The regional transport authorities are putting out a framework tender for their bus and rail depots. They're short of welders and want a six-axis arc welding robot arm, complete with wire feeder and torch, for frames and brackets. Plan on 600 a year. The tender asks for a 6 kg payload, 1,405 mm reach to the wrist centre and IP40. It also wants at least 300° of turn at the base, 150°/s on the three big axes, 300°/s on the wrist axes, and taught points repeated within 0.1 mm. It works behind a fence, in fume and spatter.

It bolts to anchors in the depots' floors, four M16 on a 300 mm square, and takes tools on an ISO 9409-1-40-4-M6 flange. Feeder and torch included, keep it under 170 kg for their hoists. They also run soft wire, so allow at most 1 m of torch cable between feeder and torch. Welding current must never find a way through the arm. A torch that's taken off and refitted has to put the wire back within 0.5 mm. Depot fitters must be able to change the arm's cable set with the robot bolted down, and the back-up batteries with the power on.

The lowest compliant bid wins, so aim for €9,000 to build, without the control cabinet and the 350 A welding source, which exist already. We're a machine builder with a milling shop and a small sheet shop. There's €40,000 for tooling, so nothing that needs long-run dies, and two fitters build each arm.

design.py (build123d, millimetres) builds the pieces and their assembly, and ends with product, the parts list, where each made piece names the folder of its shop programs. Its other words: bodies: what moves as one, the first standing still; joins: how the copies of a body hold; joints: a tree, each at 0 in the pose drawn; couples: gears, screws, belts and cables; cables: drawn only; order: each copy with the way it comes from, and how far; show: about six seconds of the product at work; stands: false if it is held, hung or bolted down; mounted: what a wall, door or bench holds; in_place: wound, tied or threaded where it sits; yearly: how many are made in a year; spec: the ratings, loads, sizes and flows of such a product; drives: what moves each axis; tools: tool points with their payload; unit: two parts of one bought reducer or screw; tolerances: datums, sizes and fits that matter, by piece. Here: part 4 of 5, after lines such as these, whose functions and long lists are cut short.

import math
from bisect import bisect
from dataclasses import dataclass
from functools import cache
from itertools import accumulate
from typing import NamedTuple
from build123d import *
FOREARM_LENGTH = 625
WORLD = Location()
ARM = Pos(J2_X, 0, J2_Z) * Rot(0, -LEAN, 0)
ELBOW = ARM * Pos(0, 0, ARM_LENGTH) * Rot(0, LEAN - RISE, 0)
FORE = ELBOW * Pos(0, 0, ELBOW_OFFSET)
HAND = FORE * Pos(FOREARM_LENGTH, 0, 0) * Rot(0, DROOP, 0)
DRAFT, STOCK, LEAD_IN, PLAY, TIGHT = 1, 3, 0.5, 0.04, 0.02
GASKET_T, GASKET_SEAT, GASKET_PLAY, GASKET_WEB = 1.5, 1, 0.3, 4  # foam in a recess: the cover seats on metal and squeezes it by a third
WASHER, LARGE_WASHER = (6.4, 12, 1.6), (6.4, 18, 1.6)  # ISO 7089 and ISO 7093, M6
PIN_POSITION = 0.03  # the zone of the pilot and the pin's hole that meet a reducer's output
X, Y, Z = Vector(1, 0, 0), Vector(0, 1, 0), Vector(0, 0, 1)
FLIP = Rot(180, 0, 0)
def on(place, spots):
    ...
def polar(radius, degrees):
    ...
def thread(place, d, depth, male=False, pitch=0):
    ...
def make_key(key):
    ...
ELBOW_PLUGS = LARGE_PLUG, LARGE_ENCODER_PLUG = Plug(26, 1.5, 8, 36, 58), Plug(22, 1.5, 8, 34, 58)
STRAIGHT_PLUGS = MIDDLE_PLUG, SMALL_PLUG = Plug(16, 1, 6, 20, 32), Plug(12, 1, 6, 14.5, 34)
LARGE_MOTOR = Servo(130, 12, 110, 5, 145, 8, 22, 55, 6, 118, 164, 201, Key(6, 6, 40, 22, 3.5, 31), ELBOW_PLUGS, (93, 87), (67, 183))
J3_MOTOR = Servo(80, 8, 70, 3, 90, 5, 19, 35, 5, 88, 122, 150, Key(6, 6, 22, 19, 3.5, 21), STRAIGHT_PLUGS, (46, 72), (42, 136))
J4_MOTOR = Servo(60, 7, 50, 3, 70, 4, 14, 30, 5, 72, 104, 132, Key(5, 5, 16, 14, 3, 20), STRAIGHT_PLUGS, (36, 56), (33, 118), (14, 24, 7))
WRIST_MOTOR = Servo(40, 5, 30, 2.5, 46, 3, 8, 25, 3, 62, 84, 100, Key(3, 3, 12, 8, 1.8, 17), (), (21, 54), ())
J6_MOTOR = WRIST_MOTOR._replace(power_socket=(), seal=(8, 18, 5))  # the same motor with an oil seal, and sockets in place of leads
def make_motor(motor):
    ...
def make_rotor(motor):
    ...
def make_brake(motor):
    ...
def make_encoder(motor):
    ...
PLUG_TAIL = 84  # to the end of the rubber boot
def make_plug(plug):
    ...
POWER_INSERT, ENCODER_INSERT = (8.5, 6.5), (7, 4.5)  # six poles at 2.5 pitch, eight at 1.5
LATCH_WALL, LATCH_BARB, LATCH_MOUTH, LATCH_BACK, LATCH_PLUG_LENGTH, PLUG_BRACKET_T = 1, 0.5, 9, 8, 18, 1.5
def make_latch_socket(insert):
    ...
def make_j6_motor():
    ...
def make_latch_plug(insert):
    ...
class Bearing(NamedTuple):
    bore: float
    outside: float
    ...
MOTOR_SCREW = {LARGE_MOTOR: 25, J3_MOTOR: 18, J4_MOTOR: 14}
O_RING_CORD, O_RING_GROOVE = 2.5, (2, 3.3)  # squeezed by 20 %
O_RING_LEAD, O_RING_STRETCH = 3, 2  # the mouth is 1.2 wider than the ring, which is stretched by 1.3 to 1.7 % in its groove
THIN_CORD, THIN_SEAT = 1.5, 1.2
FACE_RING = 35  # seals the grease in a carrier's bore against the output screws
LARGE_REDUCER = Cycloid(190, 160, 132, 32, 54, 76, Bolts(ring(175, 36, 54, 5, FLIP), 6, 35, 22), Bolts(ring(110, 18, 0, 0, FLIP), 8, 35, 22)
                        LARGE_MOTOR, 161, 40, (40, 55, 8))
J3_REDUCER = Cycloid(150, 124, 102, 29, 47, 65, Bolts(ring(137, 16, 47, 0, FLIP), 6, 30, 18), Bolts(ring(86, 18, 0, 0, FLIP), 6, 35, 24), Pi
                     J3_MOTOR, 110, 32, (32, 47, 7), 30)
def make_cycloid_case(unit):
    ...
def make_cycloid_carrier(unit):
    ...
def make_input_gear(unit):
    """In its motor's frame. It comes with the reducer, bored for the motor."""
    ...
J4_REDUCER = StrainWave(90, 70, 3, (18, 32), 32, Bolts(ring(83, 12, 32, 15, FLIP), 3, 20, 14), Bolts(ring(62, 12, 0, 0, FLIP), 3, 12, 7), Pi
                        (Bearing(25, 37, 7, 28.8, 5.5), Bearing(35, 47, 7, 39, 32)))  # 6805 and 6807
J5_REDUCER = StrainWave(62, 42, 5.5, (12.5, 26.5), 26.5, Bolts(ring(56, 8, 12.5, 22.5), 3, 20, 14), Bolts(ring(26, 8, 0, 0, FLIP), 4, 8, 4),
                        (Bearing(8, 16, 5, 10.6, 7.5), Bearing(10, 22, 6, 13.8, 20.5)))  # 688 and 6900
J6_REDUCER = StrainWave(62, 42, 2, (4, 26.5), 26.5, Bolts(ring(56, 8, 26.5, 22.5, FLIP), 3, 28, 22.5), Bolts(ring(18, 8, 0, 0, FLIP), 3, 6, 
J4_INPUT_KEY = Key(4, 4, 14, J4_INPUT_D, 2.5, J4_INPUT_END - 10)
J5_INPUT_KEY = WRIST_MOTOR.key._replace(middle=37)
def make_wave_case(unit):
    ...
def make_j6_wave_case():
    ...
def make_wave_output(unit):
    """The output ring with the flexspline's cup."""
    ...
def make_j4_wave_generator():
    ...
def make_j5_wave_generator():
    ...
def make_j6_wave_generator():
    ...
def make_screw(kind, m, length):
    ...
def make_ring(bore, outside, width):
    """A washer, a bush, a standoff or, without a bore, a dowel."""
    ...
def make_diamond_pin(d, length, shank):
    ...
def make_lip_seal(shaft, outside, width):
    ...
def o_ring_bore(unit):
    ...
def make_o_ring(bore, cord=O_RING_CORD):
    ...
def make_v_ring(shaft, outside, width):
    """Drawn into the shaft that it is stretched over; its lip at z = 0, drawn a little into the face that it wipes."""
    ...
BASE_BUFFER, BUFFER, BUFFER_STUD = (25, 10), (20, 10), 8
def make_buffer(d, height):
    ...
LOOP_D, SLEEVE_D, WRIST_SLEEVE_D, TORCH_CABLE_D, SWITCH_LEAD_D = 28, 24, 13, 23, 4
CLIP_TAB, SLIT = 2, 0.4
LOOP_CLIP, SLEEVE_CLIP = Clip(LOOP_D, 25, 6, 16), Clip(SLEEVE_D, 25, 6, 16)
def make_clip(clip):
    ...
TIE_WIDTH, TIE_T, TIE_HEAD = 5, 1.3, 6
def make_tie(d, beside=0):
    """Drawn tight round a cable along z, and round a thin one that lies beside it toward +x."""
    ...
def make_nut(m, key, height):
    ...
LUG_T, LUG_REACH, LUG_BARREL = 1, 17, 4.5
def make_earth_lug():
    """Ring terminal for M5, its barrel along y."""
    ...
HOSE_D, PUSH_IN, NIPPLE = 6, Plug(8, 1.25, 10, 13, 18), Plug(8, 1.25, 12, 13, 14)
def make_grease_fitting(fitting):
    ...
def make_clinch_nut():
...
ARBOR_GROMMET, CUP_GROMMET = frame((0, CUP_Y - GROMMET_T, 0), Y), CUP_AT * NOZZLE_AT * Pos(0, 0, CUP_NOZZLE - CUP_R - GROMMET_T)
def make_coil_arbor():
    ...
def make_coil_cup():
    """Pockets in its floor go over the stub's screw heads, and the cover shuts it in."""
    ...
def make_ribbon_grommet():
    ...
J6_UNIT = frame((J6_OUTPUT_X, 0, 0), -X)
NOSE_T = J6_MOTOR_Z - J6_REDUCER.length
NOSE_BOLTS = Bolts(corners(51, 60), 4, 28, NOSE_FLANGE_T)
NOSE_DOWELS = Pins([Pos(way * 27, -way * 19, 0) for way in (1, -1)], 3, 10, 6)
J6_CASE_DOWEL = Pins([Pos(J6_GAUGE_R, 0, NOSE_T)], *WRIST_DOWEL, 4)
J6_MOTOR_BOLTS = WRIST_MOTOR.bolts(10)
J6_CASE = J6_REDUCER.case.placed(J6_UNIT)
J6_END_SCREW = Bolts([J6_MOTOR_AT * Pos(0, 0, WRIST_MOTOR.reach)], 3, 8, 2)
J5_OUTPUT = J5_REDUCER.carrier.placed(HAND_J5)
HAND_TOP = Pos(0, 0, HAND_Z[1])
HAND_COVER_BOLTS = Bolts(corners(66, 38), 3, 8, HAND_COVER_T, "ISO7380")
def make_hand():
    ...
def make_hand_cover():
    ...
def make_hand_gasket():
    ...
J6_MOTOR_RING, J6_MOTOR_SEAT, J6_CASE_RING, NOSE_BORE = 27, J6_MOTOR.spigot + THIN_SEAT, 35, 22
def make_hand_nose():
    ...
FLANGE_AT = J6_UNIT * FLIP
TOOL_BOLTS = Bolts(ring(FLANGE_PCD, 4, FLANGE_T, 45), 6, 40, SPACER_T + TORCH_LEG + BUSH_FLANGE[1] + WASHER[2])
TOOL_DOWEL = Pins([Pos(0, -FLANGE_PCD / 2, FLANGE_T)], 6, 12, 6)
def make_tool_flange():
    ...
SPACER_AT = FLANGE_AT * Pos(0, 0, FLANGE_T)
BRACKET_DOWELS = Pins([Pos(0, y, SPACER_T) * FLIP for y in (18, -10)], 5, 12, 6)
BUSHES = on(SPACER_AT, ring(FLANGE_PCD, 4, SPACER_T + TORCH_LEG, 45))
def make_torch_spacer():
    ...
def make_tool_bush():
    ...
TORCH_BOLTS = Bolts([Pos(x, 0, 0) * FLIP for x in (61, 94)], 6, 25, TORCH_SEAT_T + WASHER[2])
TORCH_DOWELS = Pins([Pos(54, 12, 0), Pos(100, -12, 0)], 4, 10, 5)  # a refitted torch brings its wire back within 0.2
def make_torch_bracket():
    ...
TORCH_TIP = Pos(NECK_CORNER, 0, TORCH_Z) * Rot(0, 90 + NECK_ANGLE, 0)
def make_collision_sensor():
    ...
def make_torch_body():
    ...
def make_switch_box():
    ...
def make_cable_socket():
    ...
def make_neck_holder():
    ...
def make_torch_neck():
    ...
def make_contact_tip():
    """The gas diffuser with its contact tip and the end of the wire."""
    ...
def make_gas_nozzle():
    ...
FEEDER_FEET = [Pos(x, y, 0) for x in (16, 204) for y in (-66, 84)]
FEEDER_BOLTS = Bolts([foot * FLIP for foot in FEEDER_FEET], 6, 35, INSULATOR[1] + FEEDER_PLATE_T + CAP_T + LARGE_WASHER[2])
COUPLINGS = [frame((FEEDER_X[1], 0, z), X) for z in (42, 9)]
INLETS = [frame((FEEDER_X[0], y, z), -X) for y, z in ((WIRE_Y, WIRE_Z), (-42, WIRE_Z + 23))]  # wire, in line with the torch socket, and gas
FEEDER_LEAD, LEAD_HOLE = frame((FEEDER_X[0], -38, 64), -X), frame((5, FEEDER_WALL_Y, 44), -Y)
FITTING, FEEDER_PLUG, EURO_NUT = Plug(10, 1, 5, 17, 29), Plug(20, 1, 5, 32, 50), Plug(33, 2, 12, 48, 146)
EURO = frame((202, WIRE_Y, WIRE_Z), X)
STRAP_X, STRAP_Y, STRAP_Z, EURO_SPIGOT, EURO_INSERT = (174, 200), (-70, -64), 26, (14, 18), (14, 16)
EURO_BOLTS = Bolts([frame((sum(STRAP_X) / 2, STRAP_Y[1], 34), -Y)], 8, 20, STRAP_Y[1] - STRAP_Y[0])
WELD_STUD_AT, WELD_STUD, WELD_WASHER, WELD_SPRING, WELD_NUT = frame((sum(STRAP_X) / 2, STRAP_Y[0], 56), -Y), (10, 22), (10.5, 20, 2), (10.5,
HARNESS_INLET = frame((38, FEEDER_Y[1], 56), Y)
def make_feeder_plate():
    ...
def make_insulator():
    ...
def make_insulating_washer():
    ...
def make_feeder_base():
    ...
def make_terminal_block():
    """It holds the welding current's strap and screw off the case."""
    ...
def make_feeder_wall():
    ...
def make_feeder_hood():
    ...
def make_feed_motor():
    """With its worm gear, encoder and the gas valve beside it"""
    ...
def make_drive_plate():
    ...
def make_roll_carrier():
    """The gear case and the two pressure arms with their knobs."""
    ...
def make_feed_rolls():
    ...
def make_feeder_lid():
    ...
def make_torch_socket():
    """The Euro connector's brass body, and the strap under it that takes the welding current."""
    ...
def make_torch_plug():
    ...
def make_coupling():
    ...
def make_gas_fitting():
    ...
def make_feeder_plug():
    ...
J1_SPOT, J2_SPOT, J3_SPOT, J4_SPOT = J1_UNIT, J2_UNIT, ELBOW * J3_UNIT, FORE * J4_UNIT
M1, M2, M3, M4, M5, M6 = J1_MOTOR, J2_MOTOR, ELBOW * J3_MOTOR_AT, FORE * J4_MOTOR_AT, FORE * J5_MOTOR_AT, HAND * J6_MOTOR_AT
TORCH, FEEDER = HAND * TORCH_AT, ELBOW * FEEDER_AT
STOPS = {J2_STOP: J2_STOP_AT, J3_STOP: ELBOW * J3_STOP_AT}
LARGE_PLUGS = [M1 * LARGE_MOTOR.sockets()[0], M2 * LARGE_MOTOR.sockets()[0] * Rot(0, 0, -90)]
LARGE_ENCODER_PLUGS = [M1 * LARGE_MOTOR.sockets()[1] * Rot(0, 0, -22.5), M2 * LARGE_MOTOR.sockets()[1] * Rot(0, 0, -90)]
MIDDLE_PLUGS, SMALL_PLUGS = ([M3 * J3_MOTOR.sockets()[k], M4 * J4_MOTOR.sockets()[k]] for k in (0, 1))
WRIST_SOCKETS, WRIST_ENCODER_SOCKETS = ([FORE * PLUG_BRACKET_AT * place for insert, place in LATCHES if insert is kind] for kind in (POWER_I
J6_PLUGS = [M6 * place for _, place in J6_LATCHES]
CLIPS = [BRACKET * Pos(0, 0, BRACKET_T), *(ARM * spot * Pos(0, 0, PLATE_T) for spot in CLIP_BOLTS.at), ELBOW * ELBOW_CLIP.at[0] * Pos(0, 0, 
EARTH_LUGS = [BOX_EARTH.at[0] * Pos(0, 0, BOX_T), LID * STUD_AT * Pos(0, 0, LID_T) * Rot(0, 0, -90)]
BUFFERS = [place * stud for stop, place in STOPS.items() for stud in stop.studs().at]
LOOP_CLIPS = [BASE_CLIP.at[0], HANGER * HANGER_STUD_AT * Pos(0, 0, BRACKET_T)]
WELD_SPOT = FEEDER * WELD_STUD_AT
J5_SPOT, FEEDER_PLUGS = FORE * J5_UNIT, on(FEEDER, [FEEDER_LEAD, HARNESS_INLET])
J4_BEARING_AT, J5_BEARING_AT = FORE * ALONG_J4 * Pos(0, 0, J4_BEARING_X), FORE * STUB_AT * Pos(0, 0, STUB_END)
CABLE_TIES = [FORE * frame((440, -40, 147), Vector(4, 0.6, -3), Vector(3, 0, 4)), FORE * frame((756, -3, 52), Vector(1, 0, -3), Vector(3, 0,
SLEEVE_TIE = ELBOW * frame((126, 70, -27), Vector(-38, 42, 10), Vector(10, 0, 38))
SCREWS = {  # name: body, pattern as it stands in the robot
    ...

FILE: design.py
    "Slot cover screw": ("turntable", SLOT_BOLTS.placed(SLOT_COVER_AT)),
    "Hanger screw": ("turntable", HANGER_BOLTS.placed(HANGER)),
    "J2 case screw": ("turntable", LARGE_REDUCER.case.placed(J2_SPOT)),
    "J2 motor screw": ("turntable", LARGE_MOTOR.bolts(MOTOR_SCREW[LARGE_MOTOR]).placed(M2)),
    "J2 end screw": ("J2 rotor", LARGE_REDUCER.end_screw().placed(J2_SPOT)),
    "J2 grease plug": ("turntable", J2_FILLER),
    "J2 stop screw": ("turntable", J2_STOP.bolts().placed(STOPS[J2_STOP])),
    "J2 output screw": ("lower arm", J2_OUTPUT.placed(ARM)),
    "J3 output screw": ("lower arm", J3_OUTPUT.placed(ARM)),
    "Arm grease plug": ("lower arm", ARM_PLUGS.placed(ARM)),
    "Cable plate screw": ("lower arm", PLATE_BOLTS.placed(ARM)),
    "Arm clip screw": ("lower arm", CLIP_BOLTS.placed(ARM)),
    "J3 case screw": ("elbow", J3_REDUCER.case.placed(J3_SPOT)),
    "J3 motor screw": ("elbow", J3_MOTOR.bolts(MOTOR_SCREW[J3_MOTOR]).placed(M3)),
    "J3 end screw": ("J3 rotor", J3_REDUCER.end_screw().placed(J3_SPOT)),
    "J3 grease plug": ("elbow", J3_FILLER.placed(ELBOW)),
    "J3 stop screw": ("elbow", J3_STOP.bolts().placed(STOPS[J3_STOP])),
    "Elbow clip screw": ("elbow", ELBOW_CLIP.placed(ELBOW)),
    "Elbow plate screw": ("elbow", ELBOW_PLATE_BOLT.placed(ELBOW)),
    "J4 grease plug": ("elbow", J4_FILLERS.placed(FORE)),
    "J4 case screw": ("elbow", J4_CASE.placed(FORE)),
    "J4 motor screw": ("elbow", J4_MOTOR_BOLTS.placed(FORE)),
    "Pinion set screw": ("J4 rotor", PINION.set_screw().placed(FORE * PINION_AT * MESH)),
    "Wheel set screw": ("J4 input", WHEEL.set_screw().placed(FORE * WHEEL_AT)),
    "Feeder plate screw": ("elbow", FEEDER_PLATE_BOLTS.placed(ELBOW)),
    "Feeder screw": ("elbow", FEEDER_BOLTS.placed(FEEDER)),
    "Torch socket screw": ("elbow", EURO_BOLTS.placed(FEEDER)),
    "J4 output screw": ("forearm", J4_REDUCER.carrier.placed(J4_SPOT)),
    "Liner screw": ("forearm", LINER_BOLTS.placed(J4_SPOT)),
    "Forearm screw": ("forearm", FOREARM_BOLTS.placed(FORE * J4_SHAFT_AT)),
    "Wrist screw": ("forearm", WRIST_BOLTS.placed(FORE * ALONG_J4)),
    "J5 case screw": ("forearm", J5_CASE.placed(FORE)),
    "J5 motor screw": ("forearm", J5_MOTOR_BOLTS.placed(M5)),
    "Motor plate screw": ("forearm", MOTOR_PLATE_BOLTS.placed(M5)),
    "Input pulley set screw": ("J5 input", PULLEY.set_screw().placed(FORE * PULLEYS[0])),
    "Motor pulley set screw": ("J5 rotor", PULLEY.set_screw().placed(FORE * PULLEYS[1])),
    "Stub screw": ("forearm", STUB_BOLTS.placed(FORE * STUB_AT)),
    "Plug bracket screw": ("forearm", PLUG_BRACKET_BOLTS.placed(FORE * PLUG_BRACKET_AT)),
    "Cover screw": ("forearm", COVER_BOLTS.placed(FORE)),
    "J5 output screw": ("hand", J5_OUTPUT.placed(HAND)),
    "Hand cover screw": ("hand", HAND_COVER_BOLTS.placed(HAND * HAND_TOP)),
    "Nose screw": ("hand", NOSE_BOLTS.placed(M6)),
    "J6 motor screw": ("hand", J6_MOTOR_BOLTS.placed(M6)),
    "J6 end screw": ("J6 rotor", J6_END_SCREW.placed(HAND)),
    "J6 case screw": ("hand", J6_CASE.placed(HAND)),
    "J6 output screw": ("flange", J6_REDUCER.carrier.placed(HAND * J6_UNIT)),
    "Tool screw": ("flange", TOOL_BOLTS.placed(HAND * FLANGE_AT)),
    "Torch screw": ("flange", TORCH_BOLTS.placed(TORCH))}
DOWELS = {  # name: body, the copy that they are pressed into, pattern as it stands in the robot
    "J1 dowel": ("base", "Large reducer carrier-1", LARGE_REDUCER.dowel.placed(J1_SPOT)),
    "J2 stop dowel": ("turntable", "Turntable-1", J2_STOP.dowels.placed(STOPS[J2_STOP])),
    "J2 dowel": ("lower arm", "Large reducer carrier-2", LARGE_REDUCER.dowel.placed(ARM * ARM_J2)),
    "J3 dowel": ("lower arm", "J3 reducer carrier-1", J3_REDUCER.dowel.placed(ARM * ARM_J3)),
    "J3 stop dowel": ("elbow", "Elbow-1", J3_STOP.dowels.placed(STOPS[J3_STOP])),
    "J4 dowel": ("forearm", "J4 shaft-1", J4_REDUCER.dowel.placed(J4_SPOT)),
    "Shaft dowel": ("forearm", "J4 shaft-1", SHAFT_DOWEL.placed(FORE * J4_SHAFT_AT)),
    "Collar dowel": ("forearm", "Wrist housing-1", COLLAR_DOWEL.placed(FORE * ALONG_J4)),
    "J5 dowel": ("hand", "Hand-1", J5_REDUCER.dowel.placed(HAND * HAND_J5)),
    "Nose dowel": ("hand", "Hand-1", NOSE_DOWELS.placed(M6)),
    "J6 case dowel": ("hand", "Hand nose-1", J6_CASE_DOWEL.placed(M6)),
    "J6 dowel": ("flange", "Tool flange-1", J6_REDUCER.dowel.placed(HAND * J6_UNIT)),
    "Tool dowel": ("flange", "Tool flange-1", TOOL_DOWEL.placed(HAND * FLANGE_AT)),
    "Bracket dowel": ("flange", "Torch bracket-1", BRACKET_DOWELS.placed(HAND * SPACER_AT)),
    "Torch dowel": ("flange", "Torch bracket-1", TORCH_DOWELS.placed(TORCH))}


def screws(name):
    bolts = SCREWS[name][1]
    return on_each(bolts.heads(), make_screw(bolts.kind, bolts.m, bolts.length))


def dowels(name):
    pins = DOWELS[name][2]
    pin = make_diamond_pin(pins.d, pins.length, pins.sunk) if pins.diamond else make_ring(0, pins.d, pins.length)
    return on_each([spot * Pos(0, 0, -pins.sunk) for spot in pins.at], pin)


def washers(name, size):
    return on_each([head * Pos(0, 0, -size[2]) for head in SCREWS[name][1].heads()], make_ring(*size))


def input_bearing(place, unit, k, half):
    return place * Pos(0, 0, unit.bearings[k].z) * half(unit.bearings[k])


def on_each(places, piece):
    return [place * piece for place in places]


if __name__ == "__main__":
    assembly = Compound(children=[
        WORLD * make_base(),  # Base-1
        *on_each(MARKS, make_zero_mark()),  # Zero mark
        *on_each(J1_BUFFERS.at, make_buffer(*BASE_BUFFER)),  # Base buffer
        *on_each(BUFFERS, make_buffer(*BUFFER)),  # Buffer
        BOX * make_connector_box(),  # Connector box-1
        *on_each(on(BOX, BOX_SIDES), make_box_side()),  # Box side
        *on_each([spot * FLIP for spot in LID_BOLTS.at], make_clinch_nut()),  # Clinch nut
        LID * make_box_lid(),  # Box lid-1
        LID * POWER_SOCKET.place() * make_base_socket(POWER_SOCKET),  # Base socket-1
        LID * SIGNAL_SOCKET.place() * make_base_socket(SIGNAL_SOCKET),  # Signal socket-1
        LID * POWER_SOCKET.place() * make_socket_cover(),  # Socket cover-1
        *on_each(on(LID, STANDOFFS), make_ring(3, STANDOFF_D, STANDOFF_H)),  # Standoff
        LID * BOARD * make_battery_board(),  # Battery board-1
        LID * STUD_AT * make_ring(0, *STUD),  # Earth stud-1
        *on_each(EARTH_LUGS, make_earth_lug()),  # Earth lug
        EARTH_LUGS[1] * Pos(0, 0, LUG_T) * make_nut(*STUD_NUT),  # Earth nut-1
        J1_DRAIN * make_grease_fitting(PUSH_IN),  # Drain fitting-1
        LID * NIPPLE_AT * make_grease_fitting(NIPPLE),  # Drain nipple-1
        LID * NIPPLE_AT * FLIP * Pos(0, 0, LID_T) * make_nut(*NIPPLE_NUT),  # Nipple nut-1
        HATCH * make_hatch_cover(),  # Hatch cover-1
        LOOP_BAND_AT * make_loop_band(),  # Loop band-1
        WORLD * make_turntable(),  # Turntable-1
        BRACKET * make_harness_bracket(),  # Harness bracket-1
        *on_each(CLIPS, make_clip(SLEEVE_CLIP)),  # Harness clip
        HANGER * make_loop_hanger(),  # Loop hanger-1
        HANGER * HANGER_STUD_AT * make_ring(0, *HANGER_STUD),  # Hanger stud-1
        LOOP_CLIPS[1] * Pos(0, 0, CLIP_TAB) * make_nut(*HANGER_NUT),  # Hanger nut-1
        *on_each(LOOP_CLIPS, make_clip(LOOP_CLIP)),  # Loop clip
        SLOT_COVER_AT * make_slot_seal(),  # Slot seal-1
        SLOT_COVER_AT * Pos(0, 0, SLOT_SEAL_T) * make_slot_cover(),  # Slot cover-1
        STOPS[J2_STOP] * make_j2_stop(),  # J2 stop-1
        *on_each((J1_SPOT, J2_SPOT), make_cycloid_case(LARGE_REDUCER)),  # Large reducer case
        *on_each((J1_SPOT, ARM * ARM_J2), make_cycloid_carrier(LARGE_REDUCER)),  # Large reducer carrier
        *on_each((M1, M2), make_input_gear(LARGE_REDUCER)),  # Large input gear
        *on_each([spot * LARGE_REDUCER.ring_place() for spot in (J1_SPOT, J2_SPOT)], make_o_ring(o_ring_bore(LARGE_REDUCER))),  # Large O-ring
        *on_each([spot * Pos(0, 0, -O_RING_GROOVE[0] / 2) for spot in (J1_SPOT, ARM * ARM_J2, ARM * ARM_J3)], make_o_ring(FACE_RING)),  # Output O-ring
        *on_each([spot * LARGE_REDUCER.seal_place() for spot in (J1_SPOT, J2_SPOT)], make_lip_seal(*LARGE_REDUCER.seal)),  # Large lip seal
        *on_each((M1, M2), make_motor(LARGE_MOTOR)),  # Large motor stator
        *on_each((M1, M2), make_rotor(LARGE_MOTOR)),  # Large motor rotor
        *on_each((M1, M2), make_brake(LARGE_MOTOR)),  # Large motor brake
        *on_each((M1, M2), make_encoder(LARGE_MOTOR)),  # Large motor encoder
        *on_each([motor * LARGE_MOTOR.key.place() for motor in (M1, M2)], make_key(LARGE_MOTOR.key)),  # Large key
        *on_each(LARGE_PLUGS, make_plug(LARGE_PLUG)),  # Elbow plug
        *on_each(LARGE_ENCODER_PLUGS, make_plug(LARGE_ENCODER_PLUG)),  # Encoder elbow plug
        ARM * make_lower_arm(),  # Lower arm-1
        *on_each([*on(ARM, CABLE_PLATES), ELBOW * ELBOW_PLATE], make_cable_plate()),  # Cable plate
        ELBOW * make_elbow(),  # Elbow-1
        STOPS[J3_STOP] * make_j3_stop(),  # J3 stop-1
        J3_SPOT * make_cycloid_case(J3_REDUCER),  # J3 reducer case-1
        ARM * ARM_J3 * make_cycloid_carrier(J3_REDUCER),  # J3 reducer carrier-1
        M3 * make_input_gear(J3_REDUCER),  # J3 input gear-1
        J3_SPOT * J3_REDUCER.ring_place() * make_o_ring(o_ring_bore(J3_REDUCER)),  # J3 O-ring-1
        J3_SPOT * J3_REDUCER.seal_place() * make_lip_seal(*J3_REDUCER.seal),  # J3 lip seal-1
        M3 * make_motor(J3_MOTOR),  # J3 motor stator-1
        M3 * make_rotor(J3_MOTOR),  # J3 motor rotor-1
        M3 * make_brake(J3_MOTOR),  # J3 motor brake-1
        M3 * make_encoder(J3_MOTOR),  # J3 motor encoder-1
        M3 * J3_MOTOR.key.place() * make_key(J3_MOTOR.key),  # J3 key-1
        *on_each(MIDDLE_PLUGS, make_plug(MIDDLE_PLUG)),  # Motor plug
        *on_each(SMALL_PLUGS, make_plug(SMALL_PLUG)),  # Encoder plug
        M4 * make_motor(J4_MOTOR),  # J4 motor stator-1
        M4 * MESH * make_rotor(J4_MOTOR),  # J4 motor rotor-1
        M4 * make_brake(J4_MOTOR),  # J4 motor brake-1
        M4 * make_encoder(J4_MOTOR),  # J4 motor encoder-1
        M4 * J4_MOTOR.seal_place() * make_lip_seal(*J4_MOTOR.seal),  # J4 motor seal-1
        M4 * Pos(0, 0, J4_MOTOR_SEAT - O_RING_GROOVE[0] / 2) * make_o_ring(J4_MOTOR_RING),  # J4 motor O-ring-1
        M4 * MESH * J4_MOTOR.key.place() * make_key(J4_MOTOR.key),  # J4 motor key-1
        FORE * PINION_AT * MESH * make_j4_pinion(),  # J4 pinion-1
        FORE * WHEEL_AT * make_j4_wheel(),  # J4 wheel-1
        J4_SPOT * J4_INPUT_KEY.place() * make_key(J4_INPUT_KEY),  # J4 wheel key-1
        J4_SPOT * make_wave_case(J4_REDUCER),  # J4 circular spline-1
        J4_SPOT * make_wave_output(J4_REDUCER),  # J4 flexspline-1
        J4_SPOT * make_j4_wave_generator(),  # J4 wave generator-1
        input_bearing(J4_SPOT, J4_REDUCER, 0, Bearing.inner),  # J4 input front inner ring-1
        input_bearing(J4_SPOT, J4_REDUCER, 0, Bearing.outer),  # J4 input front outer ring-1
        input_bearing(J4_SPOT, J4_REDUCER, 1, Bearing.inner),  # J4 input rear inner ring-1
        input_bearing(J4_SPOT, J4_REDUCER, 1, Bearing.outer),  # J4 input rear outer ring-1
        J4_SPOT * make_cable_liner(),  # Cable liner-1
        FORE * J4_SHAFT_AT * Pos(0, 0, LINER_RING_SEAT[1] - O_RING_GROOVE[0] / 2) * make_o_ring(LINER_RING),  # Liner O-ring-1
        J4_SPOT * Pos(0, 0, LINER_LENGTH + 1 - LINER_BUSH[2]) * make_ring(LINER_BUSH[0], LINER_BUSH[1] + 2 * PLAY, LINER_BUSH[2]),  # Liner bush-1
        FORE * LINER_SEAL_AT * make_lip_seal(*LINER_SEAL),  # Liner seal-1
        FORE * J4_SHAFT_AT * make_j4_shaft(),  # J4 shaft-1
        J4_BEARING_AT * J4_BEARING.inner(),  # J4 bearing inner ring-1
        J4_BEARING_AT * J4_BEARING.outer(),  # J4 bearing outer ring-1
        FORE * ALONG_J4 * Pos(0, 0, J4_SEAL_X) * make_lip_seal(*J4_SEAL),  # J4 lip seal-1
        FORE * ALONG_J4 * make_forearm(),  # Forearm-1
        FORE * ALONG_J4 * GROMMET_AT * make_sleeve_grommet(),  # Sleeve grommet-1
        FORE * make_wrist_housing(),  # Wrist housing-1
        *on_each(on(FORE, COVERS), make_wrist_cover()),  # Wrist cover
        *on_each(on(FORE, GASKETS), make_wrist_gasket()),  # Wrist gasket
        M5 * make_motor(WRIST_MOTOR),  # Wrist motor stator-1
        M5 * make_rotor(WRIST_MOTOR),  # Wrist motor rotor-1
        M5 * make_brake(WRIST_MOTOR),  # Wrist motor brake-1
        M5 * make_encoder(WRIST_MOTOR),  # Wrist motor encoder-1
        M6 * make_j6_motor(),  # J6 motor stator-1
        M6 * make_rotor(J6_MOTOR),  # J6 motor rotor-1
        M6 * make_brake(J6_MOTOR),  # J6 motor brake-1
        M6 * make_encoder(J6_MOTOR),  # J6 motor encoder-1
        M6 * J6_MOTOR.seal_place() * make_lip_seal(*J6_MOTOR.seal),  # J6 motor seal-1
        M6 * Pos(0, 0, J6_MOTOR_SEAT - THIN_SEAT / 2) * make_o_ring(J6_MOTOR_RING, THIN_CORD),  # J6 motor O-ring-1
        M6 * Pos(0, 0, NOSE_T - THIN_SEAT / 2) * make_o_ring(J6_CASE_RING, THIN_CORD),  # J6 case O-ring-1
        *on_each((M5 * WRIST_MOTOR.key.place(), M6 * WRIST_MOTOR.key.place(), FORE * J5_UNIT * J5_INPUT_KEY.place()), make_key(WRIST_MOTOR.key)),  # Wrist key
        FORE * PLUG_BRACKET_AT * make_plug_bracket(),  # Plug bracket-1
        *on_each(WRIST_SOCKETS, make_latch_socket(POWER_INSERT)),  # Wrist socket
        *on_each(WRIST_SOCKETS + J6_PLUGS[:1], make_latch_plug(POWER_INSERT)),  # Wrist plug
        *on_each(WRIST_ENCODER_SOCKETS, make_latch_socket(ENCODER_INSERT)),  # Wrist encoder socket
        *on_each(WRIST_ENCODER_SOCKETS + J6_PLUGS[1:], make_latch_plug(ENCODER_INSERT)),  # Wrist encoder plug
        HAND * ARBOR_AT * make_coil_arbor(),  # Coil arbor-1
        FORE * CUP_AT * make_coil_cup(),  # Coil cup-1
        *on_each((HAND * ARBOR_GROMMET, FORE * CUP_GROMMET), make_ribbon_grommet()),  # Ribbon grommet
        M5 * make_j5_motor_plate(),  # J5 motor plate-1
        *on_each(on(FORE, PULLEYS), make_pulley()),  # Pulley
        FORE * PULLEYS[1] * Pos(0, 0, TEETH_Z[1]) * make_pulley_rim(),  # Pulley rim-1
        FORE * PULLEYS[0] * Pos(0, 0, TEETH_Z[0] + LEAD_IN) * make_belt(),  # J5 belt-1
        J5_SPOT * make_wave_case(J5_REDUCER),  # J5 circular spline-1
        HAND * HAND_J5 * make_wave_output(J5_REDUCER),  # J5 flexspline-1
        J5_SPOT * make_j5_wave_generator(),  # J5 wave generator-1
        input_bearing(J5_SPOT, J5_REDUCER, 0, Bearing.inner),  # J5 input front inner ring-1
        input_bearing(J5_SPOT, J5_REDUCER, 0, Bearing.outer),  # J5 input front outer ring-1
        input_bearing(J5_SPOT, J5_REDUCER, 1, Bearing.inner),  # J5 input rear inner ring-1
        input_bearing(J5_SPOT, J5_REDUCER, 1, Bearing.outer),  # J5 input rear outer ring-1
        FORE * STUB_AT * make_j5_stub(),  # J5 stub-1
        FORE * STUB_AT * Pos(0, 0, STUB_SEAT) * make_v_ring(*V_RING),  # J5 V-ring-1
        J5_BEARING_AT * J5_BEARING.inner(),  # J5 bearing inner ring-1
        J5_BEARING_AT * J5_BEARING.outer(),  # J5 bearing outer ring-1
        HAND * make_hand(),  # Hand-1

        HAND * HAND_TOP * make_hand_cover(),  # Hand cover-1
        HAND * HAND_TOP * Pos(0, 0, -GASKET_SEAT) * make_hand_gasket(),  # Hand gasket-1
        M6 * make_hand_nose(),  # Hand nose-1
        HAND * J6_UNIT * make_j6_wave_case(),  # J6 circular spline-1
        HAND * J6_UNIT * make_wave_output(J6_REDUCER),  # J6 flexspline-1
        HAND * J6_UNIT * make_j6_wave_generator(),  # J6 wave generator-1
        HAND * FLANGE_AT * make_tool_flange(),  # Tool flange-1
        HAND * SPACER_AT * make_torch_spacer(),  # Torch spacer-1
        HAND * make_torch_bracket(),  # Torch bracket-1
        *on_each(on(HAND, BUSHES), make_tool_bush()),  # Tool bush
        *washers("Tool screw", WASHER),  # Tool washer
        *washers("Torch screw", WASHER),  # Torch washer
        TORCH * make_collision_sensor(),  # Collision sensor-1
        TORCH * make_torch_body(),  # Torch body-1
        TORCH * make_switch_box(),  # Torch switch box-1
        TORCH * make_cable_socket(),  # Torch cable socket-1
        TORCH * make_neck_holder(),  # Neck holder-1
        TORCH * make_torch_neck(),  # Torch neck-1
        TORCH * TORCH_TIP * make_contact_tip(),  # Contact tip-1
        TORCH * TORCH_TIP * make_gas_nozzle(),  # Gas nozzle-1
        ELBOW * Pos(0, 0, FEEDER_Z) * make_feeder_plate(),  # Feeder plate-1
        *on_each([FEEDER * foot * Pos(0, 0, -INSULATOR[1]) for foot in FEEDER_FEET], make_insulator()),  # Insulator
        *on_each([FEEDER * foot * Pos(0, 0, INSULATOR[1] + FEEDER_PLATE_T) for foot in FEEDER_BOLTS.at], make_insulating_washer()),  # Insulating washer
        *washers("Feeder screw", LARGE_WASHER),  # Feeder washer
        FEEDER * make_feeder_base(),  # Feeder base-1
        FEEDER * make_feeder_wall(),  # Feeder wall-1
        FEEDER * make_terminal_block(),  # Feeder terminal block-1
        FEEDER * EURO_BOLTS.at[0] * FLIP * make_ring(EURO_BOLTS.m, *EURO_INSERT),  # Feeder terminal insert-1
        FEEDER * make_feeder_hood(),  # Feeder hood-1
        FEEDER * make_feed_motor(),  # Feed motor-1
        FEEDER * make_drive_plate(),  # Feeder drive plate-1
        FEEDER * make_roll_carrier(),  # Roll carrier-1
        FEEDER * make_feed_rolls(),  # Feed rolls-1
        FEEDER * make_feeder_lid(),  # Feeder lid-1
        FEEDER * make_torch_socket(),  # Torch socket-1
        WELD_SPOT * make_ring(*WELD_WASHER),  # Terminal washer-1
        WELD_SPOT * Pos(0, 0, WELD_WASHER[2]) * make_ring(*WELD_SPRING),  # Terminal spring washer-1
        WELD_SPOT * Pos(0, 0, WELD_WASHER[2] + WELD_SPRING[2]) * make_nut(*WELD_NUT),  # Terminal nut-1
        FEEDER * EURO * make_torch_plug(),  # Torch plug-1
        FEEDER * COUPLINGS[0] * make_coupling(),  # Blue coupling-1
        FEEDER * COUPLINGS[1] * make_coupling(),  # Red coupling-1
        *on_each(on(FEEDER, INLETS), make_gas_fitting()),  # Feeder inlet
        *on_each(FEEDER_PLUGS, make_feeder_plug()),  # Feeder plug
        *on_each(CABLE_TIES, make_tie(TORCH_CABLE_D, SWITCH_LEAD_D)),  # Cable tie
        SLEEVE_TIE * make_tie(SLEEVE_D),  # Sleeve tie-1
        *dowels("J1 dowel"),  # J1 dowel
        *dowels("J2 stop dowel"),  # J2 stop dowel
        *dowels("J2 dowel"),  # J2 dowel
        *dowels("J3 dowel"),  # J3 dowel
        *dowels("J3 stop dowel"),  # J3 stop dowel
        *dowels("J4 dowel"),  # J4 dowel
        *dowels("Shaft dowel"),  # Shaft dowel
        *dowels("Collar dowel"),  # Collar dowel
        *dowels("J5 dowel"),  # J5 dowel
        *dowels("Nose dowel"),  # Nose dowel
        *dowels("J6 case dowel"),  # J6 case dowel
        *dowels("J6 dowel"),  # J6 dowel
        *dowels("Tool dowel"),  # Tool dowel
        *dowels("Bracket dowel"),  # Bracket dowel
        *dowels("Torch dowel"),  # Torch dowel
        *screws("Anchor screw"),  # Anchor screw
        *screws("Zero mark screw"),  # Zero mark screw
        *screws("Earth screw"),  # Earth screw
        *screws("Box screw"),  # Box screw
        *screws("Lid screw"),  # Lid screw
        *screws("Power socket screw"),  # Power socket screw
        *screws("Socket screw"),  # Socket screw
        *screws("Board screw"),  # Board screw
        *screws("J1 output screw"),  # J1 output screw
        *screws("Base clip screw"),  # Base clip screw
        *screws("Box earth screw"),  # Box earth screw
        *screws("Hatch screw"),  # Hatch screw
        *screws("J1 case screw"),  # J1 case screw
        *screws("J1 motor screw"),  # J1 motor screw
        *screws("J1 end screw"),  # J1 end screw
        *screws("J1 grease plug"),  # J1 grease plug
        *screws("Bracket screw"),  # Bracket screw
        *screws("Bracket clip screw"),  # Bracket clip screw
        *screws("Slot cover screw"),  # Slot cover screw
        *screws("Hanger screw"),  # Hanger screw
        *screws("J2 case screw"),  # J2 case screw
        *screws("J2 motor screw"),  # J2 motor screw
        *screws("J2 end screw"),  # J2 end screw
        *screws("J2 grease plug"),  # J2 grease plug
        *screws("J2 stop screw"),  # J2 stop screw
        *screws("J2 output screw"),  # J2 output screw
        *screws("J3 output screw"),  # J3 output screw
        *screws("Arm grease plug"),  # Arm grease plug
        *screws("Cable plate screw"),  # Cable plate screw
        *screws("Arm clip screw"),  # Arm clip screw
        *screws("J3 case screw"),  # J3 case screw
        *screws("J3 motor screw"),  # J3 motor screw
        *screws("J3 end screw"),  # J3 end screw
        *screws("J3 grease plug"),  # J3 grease plug
        *screws("J3 stop screw"),  # J3 stop screw
        *screws("Elbow clip screw"),  # Elbow clip screw
        *screws("Elbow plate screw"),  # Elbow plate screw
        *screws("J4 grease plug"),  # J4 grease plug
        *screws("J4 case screw"),  # J4 case screw
        *screws("J4 motor screw"),  # J4 motor screw
        *screws("Pinion set screw"),  # Pinion set screw
        *screws("Wheel set screw"),  # Wheel set screw
        *screws("Feeder plate screw"),  # Feeder plate screw
        *screws("Feeder screw"),  # Feeder screw
        *screws("Torch socket screw"),  # Torch socket screw
        *screws("J4 output screw"),  # J4 output screw
        *screws("Liner screw"),  # Liner screw
        *screws("Forearm screw"),  # Forearm screw
        *screws("Wrist screw"),  # Wrist screw
        *screws("J5 case screw"),  # J5 case screw
        *screws("J5 motor screw"),  # J5 motor screw
        *screws("Motor plate screw"),  # Motor plate screw
        *screws("Input pulley set screw"),  # Input pulley set screw
        *screws("Motor pulley set screw"),  # Motor pulley set screw
        *screws("Stub screw"),  # Stub screw
        *screws("Plug bracket screw"),  # Plug bracket screw
        *screws("Cover screw"),  # Cover screw
        *screws("J5 output screw"),  # J5 output screw
        *screws("Hand cover screw"),  # Hand cover screw
        *screws("Nose screw"),  # Nose screw
        *screws("J6 motor screw"),  # J6 motor screw
        *screws("J6 end screw"),  # J6 end screw
        *screws("J6 case screw"),  # J6 case screw
        *screws("J6 output screw"),  # J6 output screw
        *screws("Tool screw"),  # Tool screw
        *screws("Torch screw"),  # Torch screw
    ])


# ================================================================ the product
def made(folder, material, finish):
    return {"folder": folder, "material": material, "finish": finish}


def bought(name, finish, grams, material="steel C45", **more):
    return {"bought": name, "finish": finish, "grams": grams, "material": material, **more}


def motor_pieces(prefix, name, motor, grams):
    sockets = [[thread(socket, plug.thread, plug.engaged + 1, pitch=plug.pitch)] for socket, plug in zip(motor.sockets(), motor.plugs)] or [[], []]
    return {f"{prefix} stator": bought(name, "black paint", grams[0], threads=sockets[0]),
            f"{prefix} rotor": bought(name, "steel", grams[1], threads=[thread(Pos(0, 0, motor.reach), motor.end_screw, 2.5 * motor.end_screw)]),
            f"{prefix} brake": bought(name, "black paint", grams[2]),
            f"{prefix} encoder": bought(name, "black plastic", grams[3], "aluminium A380", threads=sockets[1])}


def input_rings(joint):
    return [f"{joint} input {where} {half} ring" for where in ("front", "rear") for half in ("inner", "outer")]


def wave_pieces(joint, name, unit, grams):
    return {f"{joint} circular spline": bought(name, "blackened steel", grams[0]),
            f"{joint} flexspline": bought(name, "steel", grams[1], threads=unit.carrier.threads()),
            f"{joint} wave generator": bought(name, "steel", grams[2]),
            **{ring_name: bought(name, "steel", weight, "bearing steel 100Cr6") for ring_name, weight in zip(input_rings(joint), grams[3:])}}


def plug_thread(plug, place=WORLD, male=False):
    return thread(place, plug.thread, plug.engaged, male, plug.pitch)


def plug_piece(name, plug, finish, grams, material="aluminium A380"):
    return bought(name, finish, grams, material, threads=[plug_thread(plug, male=True)])


def buffer_piece(size, grams):
    return bought("polyurethane buffer {}x{}, 90 Shore A, with M6 stud".format(*size), BLACK, grams, "TPU", threads=[thread(WORLD, 6, BUFFER_STUD, True)])


def clip_piece(clip, grams):
    return bought(f"rubber-lined P-clip {clip.d} DIN 3016", "blackened steel", grams)


def key_piece(key):
    return bought(f"parallel key DIN 6885 A {key.width}x{key.height}x{key.length}", "steel", round(key.width * key.height * key.length * 0.0075, 1))


def dowel_piece(pins):
    size = f"{pins.d}x{pins.length}"
    if pins.diamond:
        return bought(f"diamond dowel pin {size}, hardened and ground, shank m6, head g6", "steel", round(pins.d ** 2 * pins.length * 0.0048, 1), "bearing steel 100Cr6")
    return {"bought": f"ISO2338 {size}"}


def seal_piece(seal, form="A"):
    return bought("lip seal DIN 3760 {} {}x{}x{}".format(form, *seal), "black rubber", seal[1] / 3, "rubber NBR")


def o_ring_piece(bore, cord=O_RING_CORD):
    return {"bought": f"ORING {bore:.0f}x{cord}", "material": "rubber NBR"}


def each(name, first, last=0):
    return [f"{name}-{k}" for k in (range(first, last + 1) if last else range(1, first + 1))]


def one(*names):
    return [name if name[-1].isdigit() and name[-2] == "-" else f"{name}-1" for name in names]


def motor_unit(prefix, k=1, parts=("stator", "rotor", "brake", "encoder")):
    return [f"{prefix} {part}-{k}" for part in parts]


def motor_case(prefix, k=1):
    return motor_unit(prefix, k, ("stator", "brake", "encoder"))


def way(place, axis=Z):
    return tuple((place * Pos(axis)).position - place.position)


def hinge(name, carrier, moves, place, axis=Z, travel=None):
    return {"name": name, "type": "hinge", "on": carrier, "moves": moves, "at": tuple(place.position), "axis": way(place, axis), **({"range": travel} if travel else {})}


def put(names, place=WORLD, axis=Z, travel=100):
    return {"put": [name if name[0] == "@" else one(name)[0] for name in ([names] if isinstance(names, str) else names)], "from": way(place, axis), "travel": travel}


def bring(name, place, *moves):
    """A way in of several straight moves, in the frame given, from the piece's place outward."""
    return {"put": one(name), "path": [way(place, Vector(move)) for move in moves]}


def first(names):
    return {"put": one(*([names] if isinstance(names, str) else names))}


def group(name, *steps):
    return {"group": name, "steps": flat(steps)}


def flat(steps):
    return [s for step in steps for s in (step if isinstance(step, list) else [step])]


def drive(name, travel=40):
    """One step for the screws of that name that point the same way."""
    bolts, ways = SCREWS[name][1], {}
    for k, head in enumerate(bolts.heads(), 1):
        ways.setdefault(tuple(round(v, 4) + 0 for v in way(head)), []).append(f"{name}-{k}")
    return [{"put": names, "from": direction, "travel": bolts.length + travel} for direction, names in ways.items()]


def press(name, travel=20):
    pins = DOWELS[name][2]
    return put(each(name, len(pins.at)), pins.at[0], Z, travel)


def cycloid_steps(joint, place, unit_parts, o_ring):
    return [group(f"{joint} reducer", first(unit_parts), {"put": one(o_ring), "in_place": "opened"}, press(f"{joint} dowel")), put(f"@{joint} reducer", place, -Z, 120), *drive(f"{joint} case screw", 60)]


def motor_steps(joint, place, unit_parts, key, gear, seal):
    return [put(seal, place, -Z, 220), group(f"{joint} motor", first(unit_parts), put(key, place, X, 80), put(gear, place, Z, 80), drive(f"{joint} end screw", 110)),
            put(f"@{joint} motor", place, -Z, 360), *drive(f"{joint} motor screw", 210)]


def pulley_steps(k, pulley, key, screw):
    place = FORE * PULLEYS[k - 1]
    return [put(key, place, X, 50), put(pulley, place, Z, 40), *drive(screw)]


def output_face(place, unit, **band):
    """The tolerances of a link's seat on a reducer: the pin's hole is placed from the face and the pilot."""
    (x, y, _), r = unit.dowel.at[0].position, unit.output / 2
    face, pilot, hole = (tuple((place * Pos(spot)).position) for spot in ((0, r - 1, 0), (0, r, 1), (x, y, -2)))
    return {"general": "ISO 2768-mK", "datums": [face, pilot], "features": [{"at": at, "position": PIN_POSITION, **band} for at in (pilot, hole)]}


def lead(d, finish, *stretches):
    """A cable through points; a stretch is a body, its frame and the points in that frame. Each point's direction is that of an arc through it and its neighbours."""
    points = [(body, (place * Pos(*p)).position) for body, place, *spots in stretches for p in spots]
    chords = [b[1] - a[1] for a, b in zip(points, points[1:])]
    ways = [chords[0], *(a / a.length ** 2 + b / b.length ** 2 for a, b in zip(chords, chords[1:])), chords[-1]]
    return {"d": d, "finish": finish, "through": [[body, tuple(p), tuple(w.normalized())] for (body, p), w in zip(points, ways)]}


def round_pedestal(*spots):
    return [(*polar(r, angle), z) for r, angle, z in spots]


def ribbon(k, socket):
    """One of J6's flat cables, from its plug on the motor through the arbor and the coil to its socket on the bracket. The first lies on the second."""
    side, x, inner, outer, steps = RIBBON_T * (0.5 - k), 5 - 8 * k, ARBOR_D / 2 + 4 * RIBBON_T, CUP_R - CUP_WALL - 2 * RIBBON_T, round(8 * COIL_TURNS)
    coil = [(ARBOR_D / 2, side), *(polar(inner + (outer - inner) * n / (steps - 2) + side, -45 * (n + 1)) for n in range(steps - 1)), (2.5 - CUP_R - side, -3.5 - side)]
    coil = [(FOREARM_LENGTH + u, COIL_Y, z) for u, z in coil]
    return lead(RIBBON_T, "white plastic", ("hand", J6_PLUGS[k], (0, 0, LATCH_PLUG_LENGTH), (0, 0, LATCH_PLUG_LENGTH + 3)),
                ("hand", HAND, (x, 13, 25.5), (x, 19.5, 22), (x, 21.5, 15), (x / 2, 21.5, 9), (x / 3, 27, 3), (0, CUP_Y - GROMMET_T - 1, -side), (0, CUP_Y + 1, -side), (-side, COIL_Y - 3, 2.5)),
                ("hand", FORE, *coil[:steps // 2]), ("forearm", FORE, *coil[steps // 2:], *((FOREARM_LENGTH - CUP_NOZZLE + u, COIL_Y, -side) for u in (GROMMET_T, 0)), (564, 56, 8 * k - 12)),
                into_latch(socket, -LATCH_BACK))


def through_clip(body, place, clip=SLEEVE_CLIP, sense=1, beside=0):
    return (body, place * clip.centre(), *[(beside, 0, sense * way * clip.width / 2) for way in (-1, 1)])


def through_tie(body, place, beside=0):
    return (body, place, *[(beside, 0, z) for z in (-TIE_WIDTH, TIE_WIDTH)])


def into_plug(body, place, plug):
    return (body, place, (PLUG_TAIL + 6, 0, plug.length), (PLUG_TAIL, 0, plug.length)) if plug in ELBOW_PLUGS else (body, place, (0, 0, plug.length + 6), (0, 0, plug.length))


def into_latch(place, end):
    return ("forearm", place, (0, 0, end + math.copysign(3, end)), (0, 0, end))


def from_motor(body, motor, beside):
    return (body, motor * WRIST_MOTOR.sockets()[0], (0, beside, 0), (0, beside, 3))


def from_socket(socket, spot=WORLD):
    return ("base", LID * socket.place() * spot, (0, 0, -SOCKET_BACK), (0, 0, -SOCKET_BACK - 6))


ORANGE, GREY, BLACK = "#f08a1c paint", "#8c949e plastic", "black rubber"
RV_LARGE, RV_J3 = "cycloidal reducer 40E class 121:1, 412 N m, with output bearings and input gear", "cycloidal reducer 20E class 121:1, 167 N m, with output bearings and input gear"
TORCH_NAME, FEEDER_NAME = "robot MIG torch 350 A, air-cooled, with collision switch", "four-roll MIG feeder 24 V 80 W with gas valve and insulated drive"
TORCH_PARTS = one("Collision sensor", "Torch body", "Torch switch box", "Torch cable socket", "Neck holder", "Torch neck", "Contact tip", "Gas nozzle")
FEEDER_PARTS = one("Feeder base", "Feeder wall", "Feeder terminal block", "Feeder terminal insert", "Feeder hood", "Feed motor", "Feeder drive plate", "Roll carrier", "Feed rolls", "Feeder lid")
FITTINGS = dict(zip(one("Blue coupling", "Red coupling", "Feeder inlet-1", "Feeder inlet-2", "Torch plug", "Feeder plug-1", "Feeder plug-2"), on(FEEDER, [*COUPLINGS, *INLETS, EURO]) + FEEDER_PLUGS))
J4_MOTOR_NAME = "AC servo motor 200 V 200 W 0.64 N m, 60 frame, with oil seal, 24 V brake, 17-bit absolute encoder"
J6_MOTOR_NAME = "AC servo motor 200 V 100 W 0.32 N m, 40 frame, with oil seal, 24 V brake, 17-bit absolute encoder, latching sockets"
J4_RINGS, J5_RINGS = one(*input_rings("J4")), one(*input_rings("J5"))
LATCH_PAIRS = [(f"{kind} socket-{k}", f"{kind} plug-{k}", place) for kind, places in (("Wrist", WRIST_SOCKETS), ("Wrist encoder", WRIST_ENCODER_SOCKETS)) for k, place in enumerate(places, 1)]
LATCH_SOCKETS, LATCH_PLUGS = ([pair[k] for pair in LATCH_PAIRS] for k in (0, 1))
J6_PLUG_NAMES, TERMINAL = one("Wrist plug-3", "Wrist encoder plug-3"), one("Terminal washer", "Terminal spring washer", "Terminal nut")
PAINTED_OVER = ("J2 case screw", "J3 case screw", "J2 output screw", "J3 output screw", "Arm grease plug", "J2 stop screw", "J3 stop screw")
BRIGHT = ("Tool screw", "Torch screw", "Feeder screw", "Torch socket screw", "Arm clip screw", "Cable plate screw", "Elbow plate screw")
BODIES = {
    "base": one("Base", "Large reducer carrier-1"),
    "turntable": one("Turntable", "Harness bracket", "Harness clip-1", "Slot seal", "Slot cover", "Loop hanger", "Hanger stud", "Hanger nut", "Loop clip-2", "J2 stop") + each("Buffer", 4) + each("Large reducer case", 2)
    + each("Large O-ring", 2) + each("Large lip seal", 2) + motor_case("Large motor", 1) + motor_case("Large motor", 2) + each("Elbow plug", 2) + each("Encoder elbow plug", 2),
    "J1 rotor": one("Large motor rotor-1", "Large key-1", "Large input gear-1"),
    "J2 rotor": one("Large motor rotor-2", "Large key-2", "Large input gear-2"),
    "lower arm": one("Lower arm", "Large reducer carrier-2", "J3 reducer carrier") + each("Output O-ring", 2, 3) + each("Cable plate", 2) + each("Harness clip", 2, 3),
    "elbow": one("Elbow", "J3 stop", "J3 reducer case", "J3 O-ring", "J3 lip seal", "Cable plate-3", "Harness clip-4", "J4 circular spline", "J4 input rear outer ring", "J4 bearing outer ring", "J4 lip seal",
                 "Liner seal", "J4 motor seal", "J4 motor O-ring", "Feeder plate", "Torch socket", *TERMINAL, *FITTINGS, "Cable tie-1", "Sleeve tie") + each("Buffer", 5, 6) + motor_case("J3 motor") + motor_case("J4 motor")
    + each("Motor plug", 2) + each("Encoder plug", 2) + each("Insulator", 4) + each("Insulating washer", 4) + each("Feeder washer", 4) + FEEDER_PARTS,
    "J3 rotor": one("J3 motor rotor", "J3 key", "J3 input gear"),
    "J4 rotor": one("J4 motor rotor", "J4 motor key", "J4 pinion"),
    "J4 input": one("J4 wave generator", "J4 input front inner ring", "J4 input rear inner ring", "J4 wheel key", "J4 wheel"),
    "forearm": one("Forearm", "J4 flexspline", "J4 input front outer ring", "Cable liner", "Liner O-ring", "Liner bush", "J4 shaft", "J4 bearing inner ring", "Wrist housing", "J5 motor plate", "J5 belt", "J5 circular spline",
                   "J5 input rear outer ring", "J5 stub", "J5 V-ring", "J5 bearing inner ring", "Sleeve grommet", "Plug bracket", "Coil cup", "Ribbon grommet-2") + LATCH_SOCKETS + LATCH_PLUGS
    + each("Wrist cover", 2) + each("Wrist gasket", 2) + motor_case("Wrist motor"),
    "J5 rotor": one("Wrist motor rotor-1", "Wrist key-1", "Pulley-2", "Pulley rim"),
    "J5 input": one("J5 wave generator", "J5 input front inner ring", "J5 input rear inner ring", "Wrist key-3", "Pulley-1"),
    "hand": one("Hand", "Hand cover", "Hand gasket", "Hand nose", "J5 flexspline", "J5 input front outer ring", "J5 bearing outer ring", "J6 circular spline", "Coil arbor", "Ribbon grommet-1",
                "J6 motor seal", "J6 motor O-ring", "J6 case O-ring", *J6_PLUG_NAMES) + motor_case("J6 motor"),
    "J6 rotor": one("J6 motor rotor", "Wrist key-2", "J6 wave generator"),
    "flange": one("Tool flange", "J6 flexspline", "Torch spacer", "Torch bracket", "Cable tie-2") + each("Tool bush", 4) + each("Tool washer", 4) + each("Torch washer", 2) + TORCH_PARTS}
BOX_FORK = ("base", WORLD, (-124, -44, 71))
BOX_LOOPS = [("base", WORLD, (-185, 37, 135), (-192, -23, 154), (-186, -61, 103)), ("base", WORLD, (-203, 23, 83), (-175, 53, 70), (-135, 39, 97), (-144, -34, 86))]  # of the power and the signal leads
SLOT_FORK = ("turntable", WORLD, *round_pedestal((117, 117, 266)))
FORK = ("elbow", ELBOW, (112, 84, -22))  # where the sleeve ends and the leads part
TABLE_FORK = ("turntable", WORLD, *round_pedestal((134, 172, 276)))
WRIST_FORK = ("forearm", FORE, (424, 0, 0))

product = {
    "name": "Six-axis arc welding robot, 6 kg, 1,405 mm",
    "yearly": 600,
    "pieces": {
        "Base": made("base", "ductile iron", "#262626 paint"),
        "Zero mark": made("zero_mark", "stainless steel 304", "stainless steel"),
        "Connector box": made("connector_box", "steel DC01", "#262626 paint"),
        "Box side": made("box_side", "steel DC01", "#262626 paint"),
        "Box lid": made("box_lid", "steel DC01", "#262626 paint"),
        "Socket cover": made("socket_cover", "phenolic laminate", "white plastic"),
        "Battery board": made("battery_board", "FR4", "green plastic"),
        "Hatch cover": made("hatch_cover", "steel DC01", "#262626 paint"),
        "Loop band": made("loop_band", "PP", "black plastic"),
        "Turntable": made("turntable", "ductile iron", ORANGE),
        "Harness bracket": made("harness_bracket", "mild steel S235", "#262626 paint"),
        "Loop hanger": made("loop_hanger", "mild steel S235", "zinc steel"),
        "Slot seal": made("slot_seal", "rubber CR", BLACK),
        "Slot cover": made("slot_cover", "mild steel S235", ORANGE),
        "J2 stop": made("j2_stop", "mild steel S235", ORANGE),
        "Lower arm": made("lower_arm", "aluminium A356", ORANGE),
        "Cable plate": made("cable_plate", "mild steel S235", "zinc steel"),
        "Elbow": made("elbow", "aluminium A356", ORANGE),
        "J3 stop": made("j3_stop", "mild steel S235", ORANGE),
        "J4 pinion": made("j4_pinion", "case-hardening steel 16MnCr5", "steel"),
        "J4 wheel": made("j4_wheel", "case-hardening steel 16MnCr5", "steel"),
        "Cable liner": made("cable_liner", "steel C45", "steel"),
        "J4 shaft": made("j4_shaft", "steel C45", "steel"),
        "Forearm": made("forearm", "aluminium A356", ORANGE),
        "Sleeve grommet": made("sleeve_grommet", "rubber CR", BLACK),
        "Wrist housing": made("wrist_housing", "aluminium A356", ORANGE),
        "Wrist cover": made("wrist_cover", "aluminium 5052-H32", "#1e1e1e paint"),
        "Wrist gasket": made("wrist_gasket", "foam", BLACK),
        "J5 motor plate": made("j5_motor_plate", "mild steel S235", "zinc steel"),
        "Plug bracket": made("plug_bracket", "steel DC01", "zinc steel"),
        "Pulley": made("pulley", "aluminium 6061-T6", "aluminium"),
        "Pulley rim": made("pulley_rim", "aluminium 6061-T6", "aluminium"),
        "J5 stub": made("j5_stub", "steel C45", "steel"),
        "Coil arbor": made("coil_arbor", "PA12", "white plastic"),
        "Coil cup": made("coil_cup", "PA12", "white plastic"),
        "Ribbon grommet": made("ribbon_grommet", "rubber CR", BLACK),
        "Hand": made("hand", "aluminium A356", ORANGE),
        "Hand cover": made("hand_cover", "aluminium 5052-H32", ORANGE),
        "Hand gasket": made("hand_gasket", "foam", BLACK),
        "Hand nose": made("hand_nose", "aluminium 6061-T6", ORANGE),
        "Tool flange": made("tool_flange", "steel C45", "blackened steel"),
        "Torch spacer": made("torch_spacer", "phenolic laminate", "white plastic"),
        "Tool bush": made("tool_bush", "phenolic laminate", "white plastic"),
        "Torch bracket": made("torch_bracket", "aluminium 6061-T6", "aluminium"),
        "Feeder plate": made("feeder_plate", "mild steel S235", "#3a3a34 paint"),
        "Insulator": made("insulator", "acetal (POM)", "white plastic"),
        "Insulating washer": made("insulating_washer", "acetal (POM)", "white plastic"),
        **motor_pieces("Large motor", "AC servo motor 200 V 1.5 kW 4.8 N m, 130 frame, 24 V brake, 17-bit absolute encoder", LARGE_MOTOR, (5000, 1600, 1500, 300)),
        **motor_pieces("J3 motor", "AC servo motor 200 V 750 W 2.4 N m, 80 frame, 24 V brake, 17-bit absolute encoder", J3_MOTOR, (1800, 600, 700, 120)),
        **motor_pieces("J4 motor", J4_MOTOR_NAME, J4_MOTOR, (700, 220, 400, 80)),
        "J4 motor seal": bought(J4_MOTOR_NAME, BLACK, 5, "rubber NBR"),
        **motor_pieces("Wrist motor", "AC servo motor 200 V 100 W 0.32 N m, 40 frame, 24 V brake, 17-bit absolute encoder, flying leads", WRIST_MOTOR, (370, 90, 180, 40)),
        **motor_pieces("J6 motor", J6_MOTOR_NAME, J6_MOTOR, (370, 90, 180, 40)),
        "J6 motor seal": bought(J6_MOTOR_NAME, BLACK, 2, "rubber NBR"),
        "Large reducer case": bought(RV_LARGE, ORANGE, 4100),
        "Large reducer carrier": bought(RV_LARGE, "steel", 5200, threads=LARGE_REDUCER.carrier.threads()),
        "Large input gear": bought(RV_LARGE, "steel", 520),
        "J3 reducer case": bought(RV_J3, ORANGE, 2100),
        "J3 reducer carrier": bought(RV_J3, "steel", 2600, threads=J3_REDUCER.carrier.threads()),
        "J3 input gear": bought(RV_J3, "steel", 260),
        **wave_pieces("J4", "strain wave reducer size 20, 50:1, 33 N m, hollow input on two ball bearings, crossed roller bearing", J4_REDUCER, (660, 400, 340, 8, 14, 11, 19)),
        **wave_pieces("J5", "strain wave reducer size 17, 80:1, 16 N m, input shaft on two sealed ball bearings, sealed crossed roller bearing", J5_REDUCER, (270, 140, 70, 1.5, 2.5, 3, 6)),
        **wave_pieces("J6", "strain wave reducer size 17, 50:1, 11 N m, sealed crossed roller bearing", J6_REDUCER, (240, 140, 80)),
        "Large O-ring": o_ring_piece(o_ring_bore(LARGE_REDUCER) - O_RING_STRETCH),
        "J3 O-ring": o_ring_piece(o_ring_bore(J3_REDUCER) - O_RING_STRETCH),
        "Output O-ring": o_ring_piece(FACE_RING),
        "J4 motor O-ring": o_ring_piece(J4_MOTOR_RING),
        "Liner O-ring": o_ring_piece(LINER_RING),
        "J6 motor O-ring": o_ring_piece(J6_MOTOR_RING, THIN_CORD),
        "J6 case O-ring": o_ring_piece(J6_CASE_RING, THIN_CORD),
        "J5 V-ring": bought("V-ring seal V-28A", BLACK, 2, "rubber NBR"),
        "Liner seal": seal_piece(LINER_SEAL),
        "Large lip seal": seal_piece(LARGE_REDUCER.seal),
        "J3 lip seal": seal_piece(J3_REDUCER.seal),
        "J4 lip seal": seal_piece(J4_SEAL, "AS"),  # with a dust lip
        "Large key": key_piece(LARGE_MOTOR.key),
        "J3 key": key_piece(J3_MOTOR.key),
        "J4 motor key": key_piece(J4_MOTOR.key),
        "J4 wheel key": key_piece(J4_INPUT_KEY),
        "Wrist key": key_piece(WRIST_MOTOR.key),
        "J4 bearing inner ring": bought("ball bearing 6815-2RS 75x95x10", "steel", 60, "bearing steel 100Cr6"),
        "J4 bearing outer ring": bought("ball bearing 6815-2RS 75x95x10", "steel", 90, "bearing steel 100Cr6"),
        "J5 bearing inner ring": bought("ball bearing 6805-2RS 25x37x7", "steel", 8, "bearing steel 100Cr6"),
        "J5 bearing outer ring": bought("ball bearing 6805-2RS 25x37x7", "steel", 14, "bearing steel 100Cr6"),
        "Liner bush": bought("plastic plain bush {}x{}x{}".format(*LINER_BUSH), "white plastic", 0.7, "acetal (POM)"),
        "J5 belt": bought(f"toothed belt HTD {BELT_LENGTH}-5M-{BELT_WIDTH}", BLACK, 14, "rubber CR"),
        "Elbow plug": plug_piece("keyed elbow plug MS3108 20-18, 9 poles, 500 V 23 A", LARGE_PLUG, "#2c3322 paint", 110),
        "Encoder elbow plug": plug_piece("keyed elbow plug MS3108 18-1, 10 poles", LARGE_ENCODER_PLUG, "#2c3322 paint", 95),
        "Motor plug": plug_piece("keyed plug M16, 6 poles, 250 V 14 A", MIDDLE_PLUG, "black plastic", 35),
        "Encoder plug": plug_piece("keyed plug M12, 8 poles, 30 V 2 A", SMALL_PLUG, "black plastic", 18),
        "Wrist plug": bought("keyed latching plug, 6 poles, 250 V 6 A", "black plastic", 2, "PA6"),
        "Wrist socket": bought("keyed snap-in socket, 6 poles, 250 V 6 A", "black plastic", 2, "PA6"),
        "Wrist encoder plug": bought("keyed latching plug, 8 poles, 50 V 1 A", "white plastic", 1, "PA6"),
        "Wrist encoder socket": bought("keyed snap-in socket, 8 poles, 50 V 1 A", "white plastic", 1, "PA6"),
        "Base socket": bought("keyed rear-mounting flange socket MS3102 32-7, 500 V, 7 poles of 23 A and 28 of 13 A", "#2c3322 paint", 150, "aluminium A380"),
        "Signal socket": bought("keyed rear-mounting flange socket MS3102 28-21, 37 poles", "#2c3322 paint", 120, "aluminium A380"),
        "Base buffer": buffer_piece(BASE_BUFFER, 12),
        "Buffer": buffer_piece(BUFFER, 8),
        "Harness clip": clip_piece(SLEEVE_CLIP, 22),
        "Loop clip": clip_piece(LOOP_CLIP, 25),
        "Cable tie": bought("cable tie 4.8x200", "white plastic", 1, "PA6"),
        "Sleeve tie": bought("cable tie 4.8x160", "white plastic", 1, "PA6"),
        "Earth stud": {"bought": "STUD M{}x{}".format(*STUD)},
        "Earth nut": {"bought": f"ISO7040 M{STUD[0]}"},
        "Hanger stud": {"bought": "STUD M{}x{}".format(*HANGER_STUD)},
        "Hanger nut": {"bought": f"ISO7040 M{HANGER_STUD[0]}"},
        "Earth lug": bought("ring terminal M5 DIN 46234, 2.5 mm2", "zinc steel", 1, "copper"),
        "Drain fitting": plug_piece(f"push-in fitting M8 for {HOSE_D} mm hose", PUSH_IN, "brass", 12, "brass C360"),
        "Drain nipple": plug_piece(f"bulkhead nipple M8 with cap, for {HOSE_D} mm hose", NIPPLE, "zinc steel", 12, "steel C45"),
        "Nipple nut": {"bought": f"ISO4032 M{NIPPLE.thread}"},
        "Clinch nut": {"bought": "CLINCH M5"},
        "Standoff": {"bought": f"STANDOFF M3x{STANDOFF_H}"},
        **{name: dowel_piece(pins) for name, (_, _, pins) in DOWELS.items()},
        "Tool washer": {"bought": "ISO7089 M6", "finish": "zinc steel"},
        "Torch washer": {"bought": "ISO7089 M6", "finish": "zinc steel"},
        "Feeder washer": bought("large washer ISO 7093 {}x{}x{}".format(*LARGE_WASHER), "zinc steel", 2.8, "mild steel S235"),
        "Collision sensor": bought(TORCH_NAME, "black plastic", 260, "aluminium 6061-T6", threads=TORCH_BOLTS.threads()),
        "Torch body": bought(TORCH_NAME, "#2a2a2a plastic", 260, "PA6-GF30"),
        "Torch switch box": bought(TORCH_NAME, "white plastic", 30, "ABS"),
        "Torch cable socket": bought(TORCH_NAME, "brass", 180, "brass C360"),
        "Neck holder": bought(TORCH_NAME, "brass", 200, "brass C360"),
        "Torch neck": bought(TORCH_NAME, "chrome", 150, "copper"),
        "Contact tip": bought(TORCH_NAME, "brass", 60, "brass C360"),
        "Gas nozzle": bought(TORCH_NAME, "chrome", 50, "copper"),
        "Feeder base": bought(FEEDER_NAME, "#202020 paint", 800, "steel DC01", threads=[*FEEDER_BOLTS.threads(), plug_thread(FITTING, COUPLINGS[1])]),
        "Feeder wall": bought(FEEDER_NAME, "#d8cc14 plastic", 200, "phenolic laminate", threads=[*(plug_thread(FITTING, place) for place in INLETS), plug_thread(FEEDER_PLUG, FEEDER_LEAD)]),
        "Feeder terminal block": bought(FEEDER_NAME, "black plastic", 90, "phenolic laminate"),
        "Feeder terminal insert": bought(FEEDER_NAME, "brass", 14, "brass C360", threads=[thread(FLIP, EURO_BOLTS.m, EURO_INSERT[1])]),
        "Feeder hood": bought(FEEDER_NAME, "#44443e paint", 900, "steel DC01", threads=[plug_thread(FITTING, COUPLINGS[0]), plug_thread(FEEDER_PLUG, HARNESS_INLET)]),
        "Feed motor": bought(FEEDER_NAME, "black paint", 1700),
        "Feeder drive plate": bought(FEEDER_NAME, "aluminium", 480, "aluminium A380"),
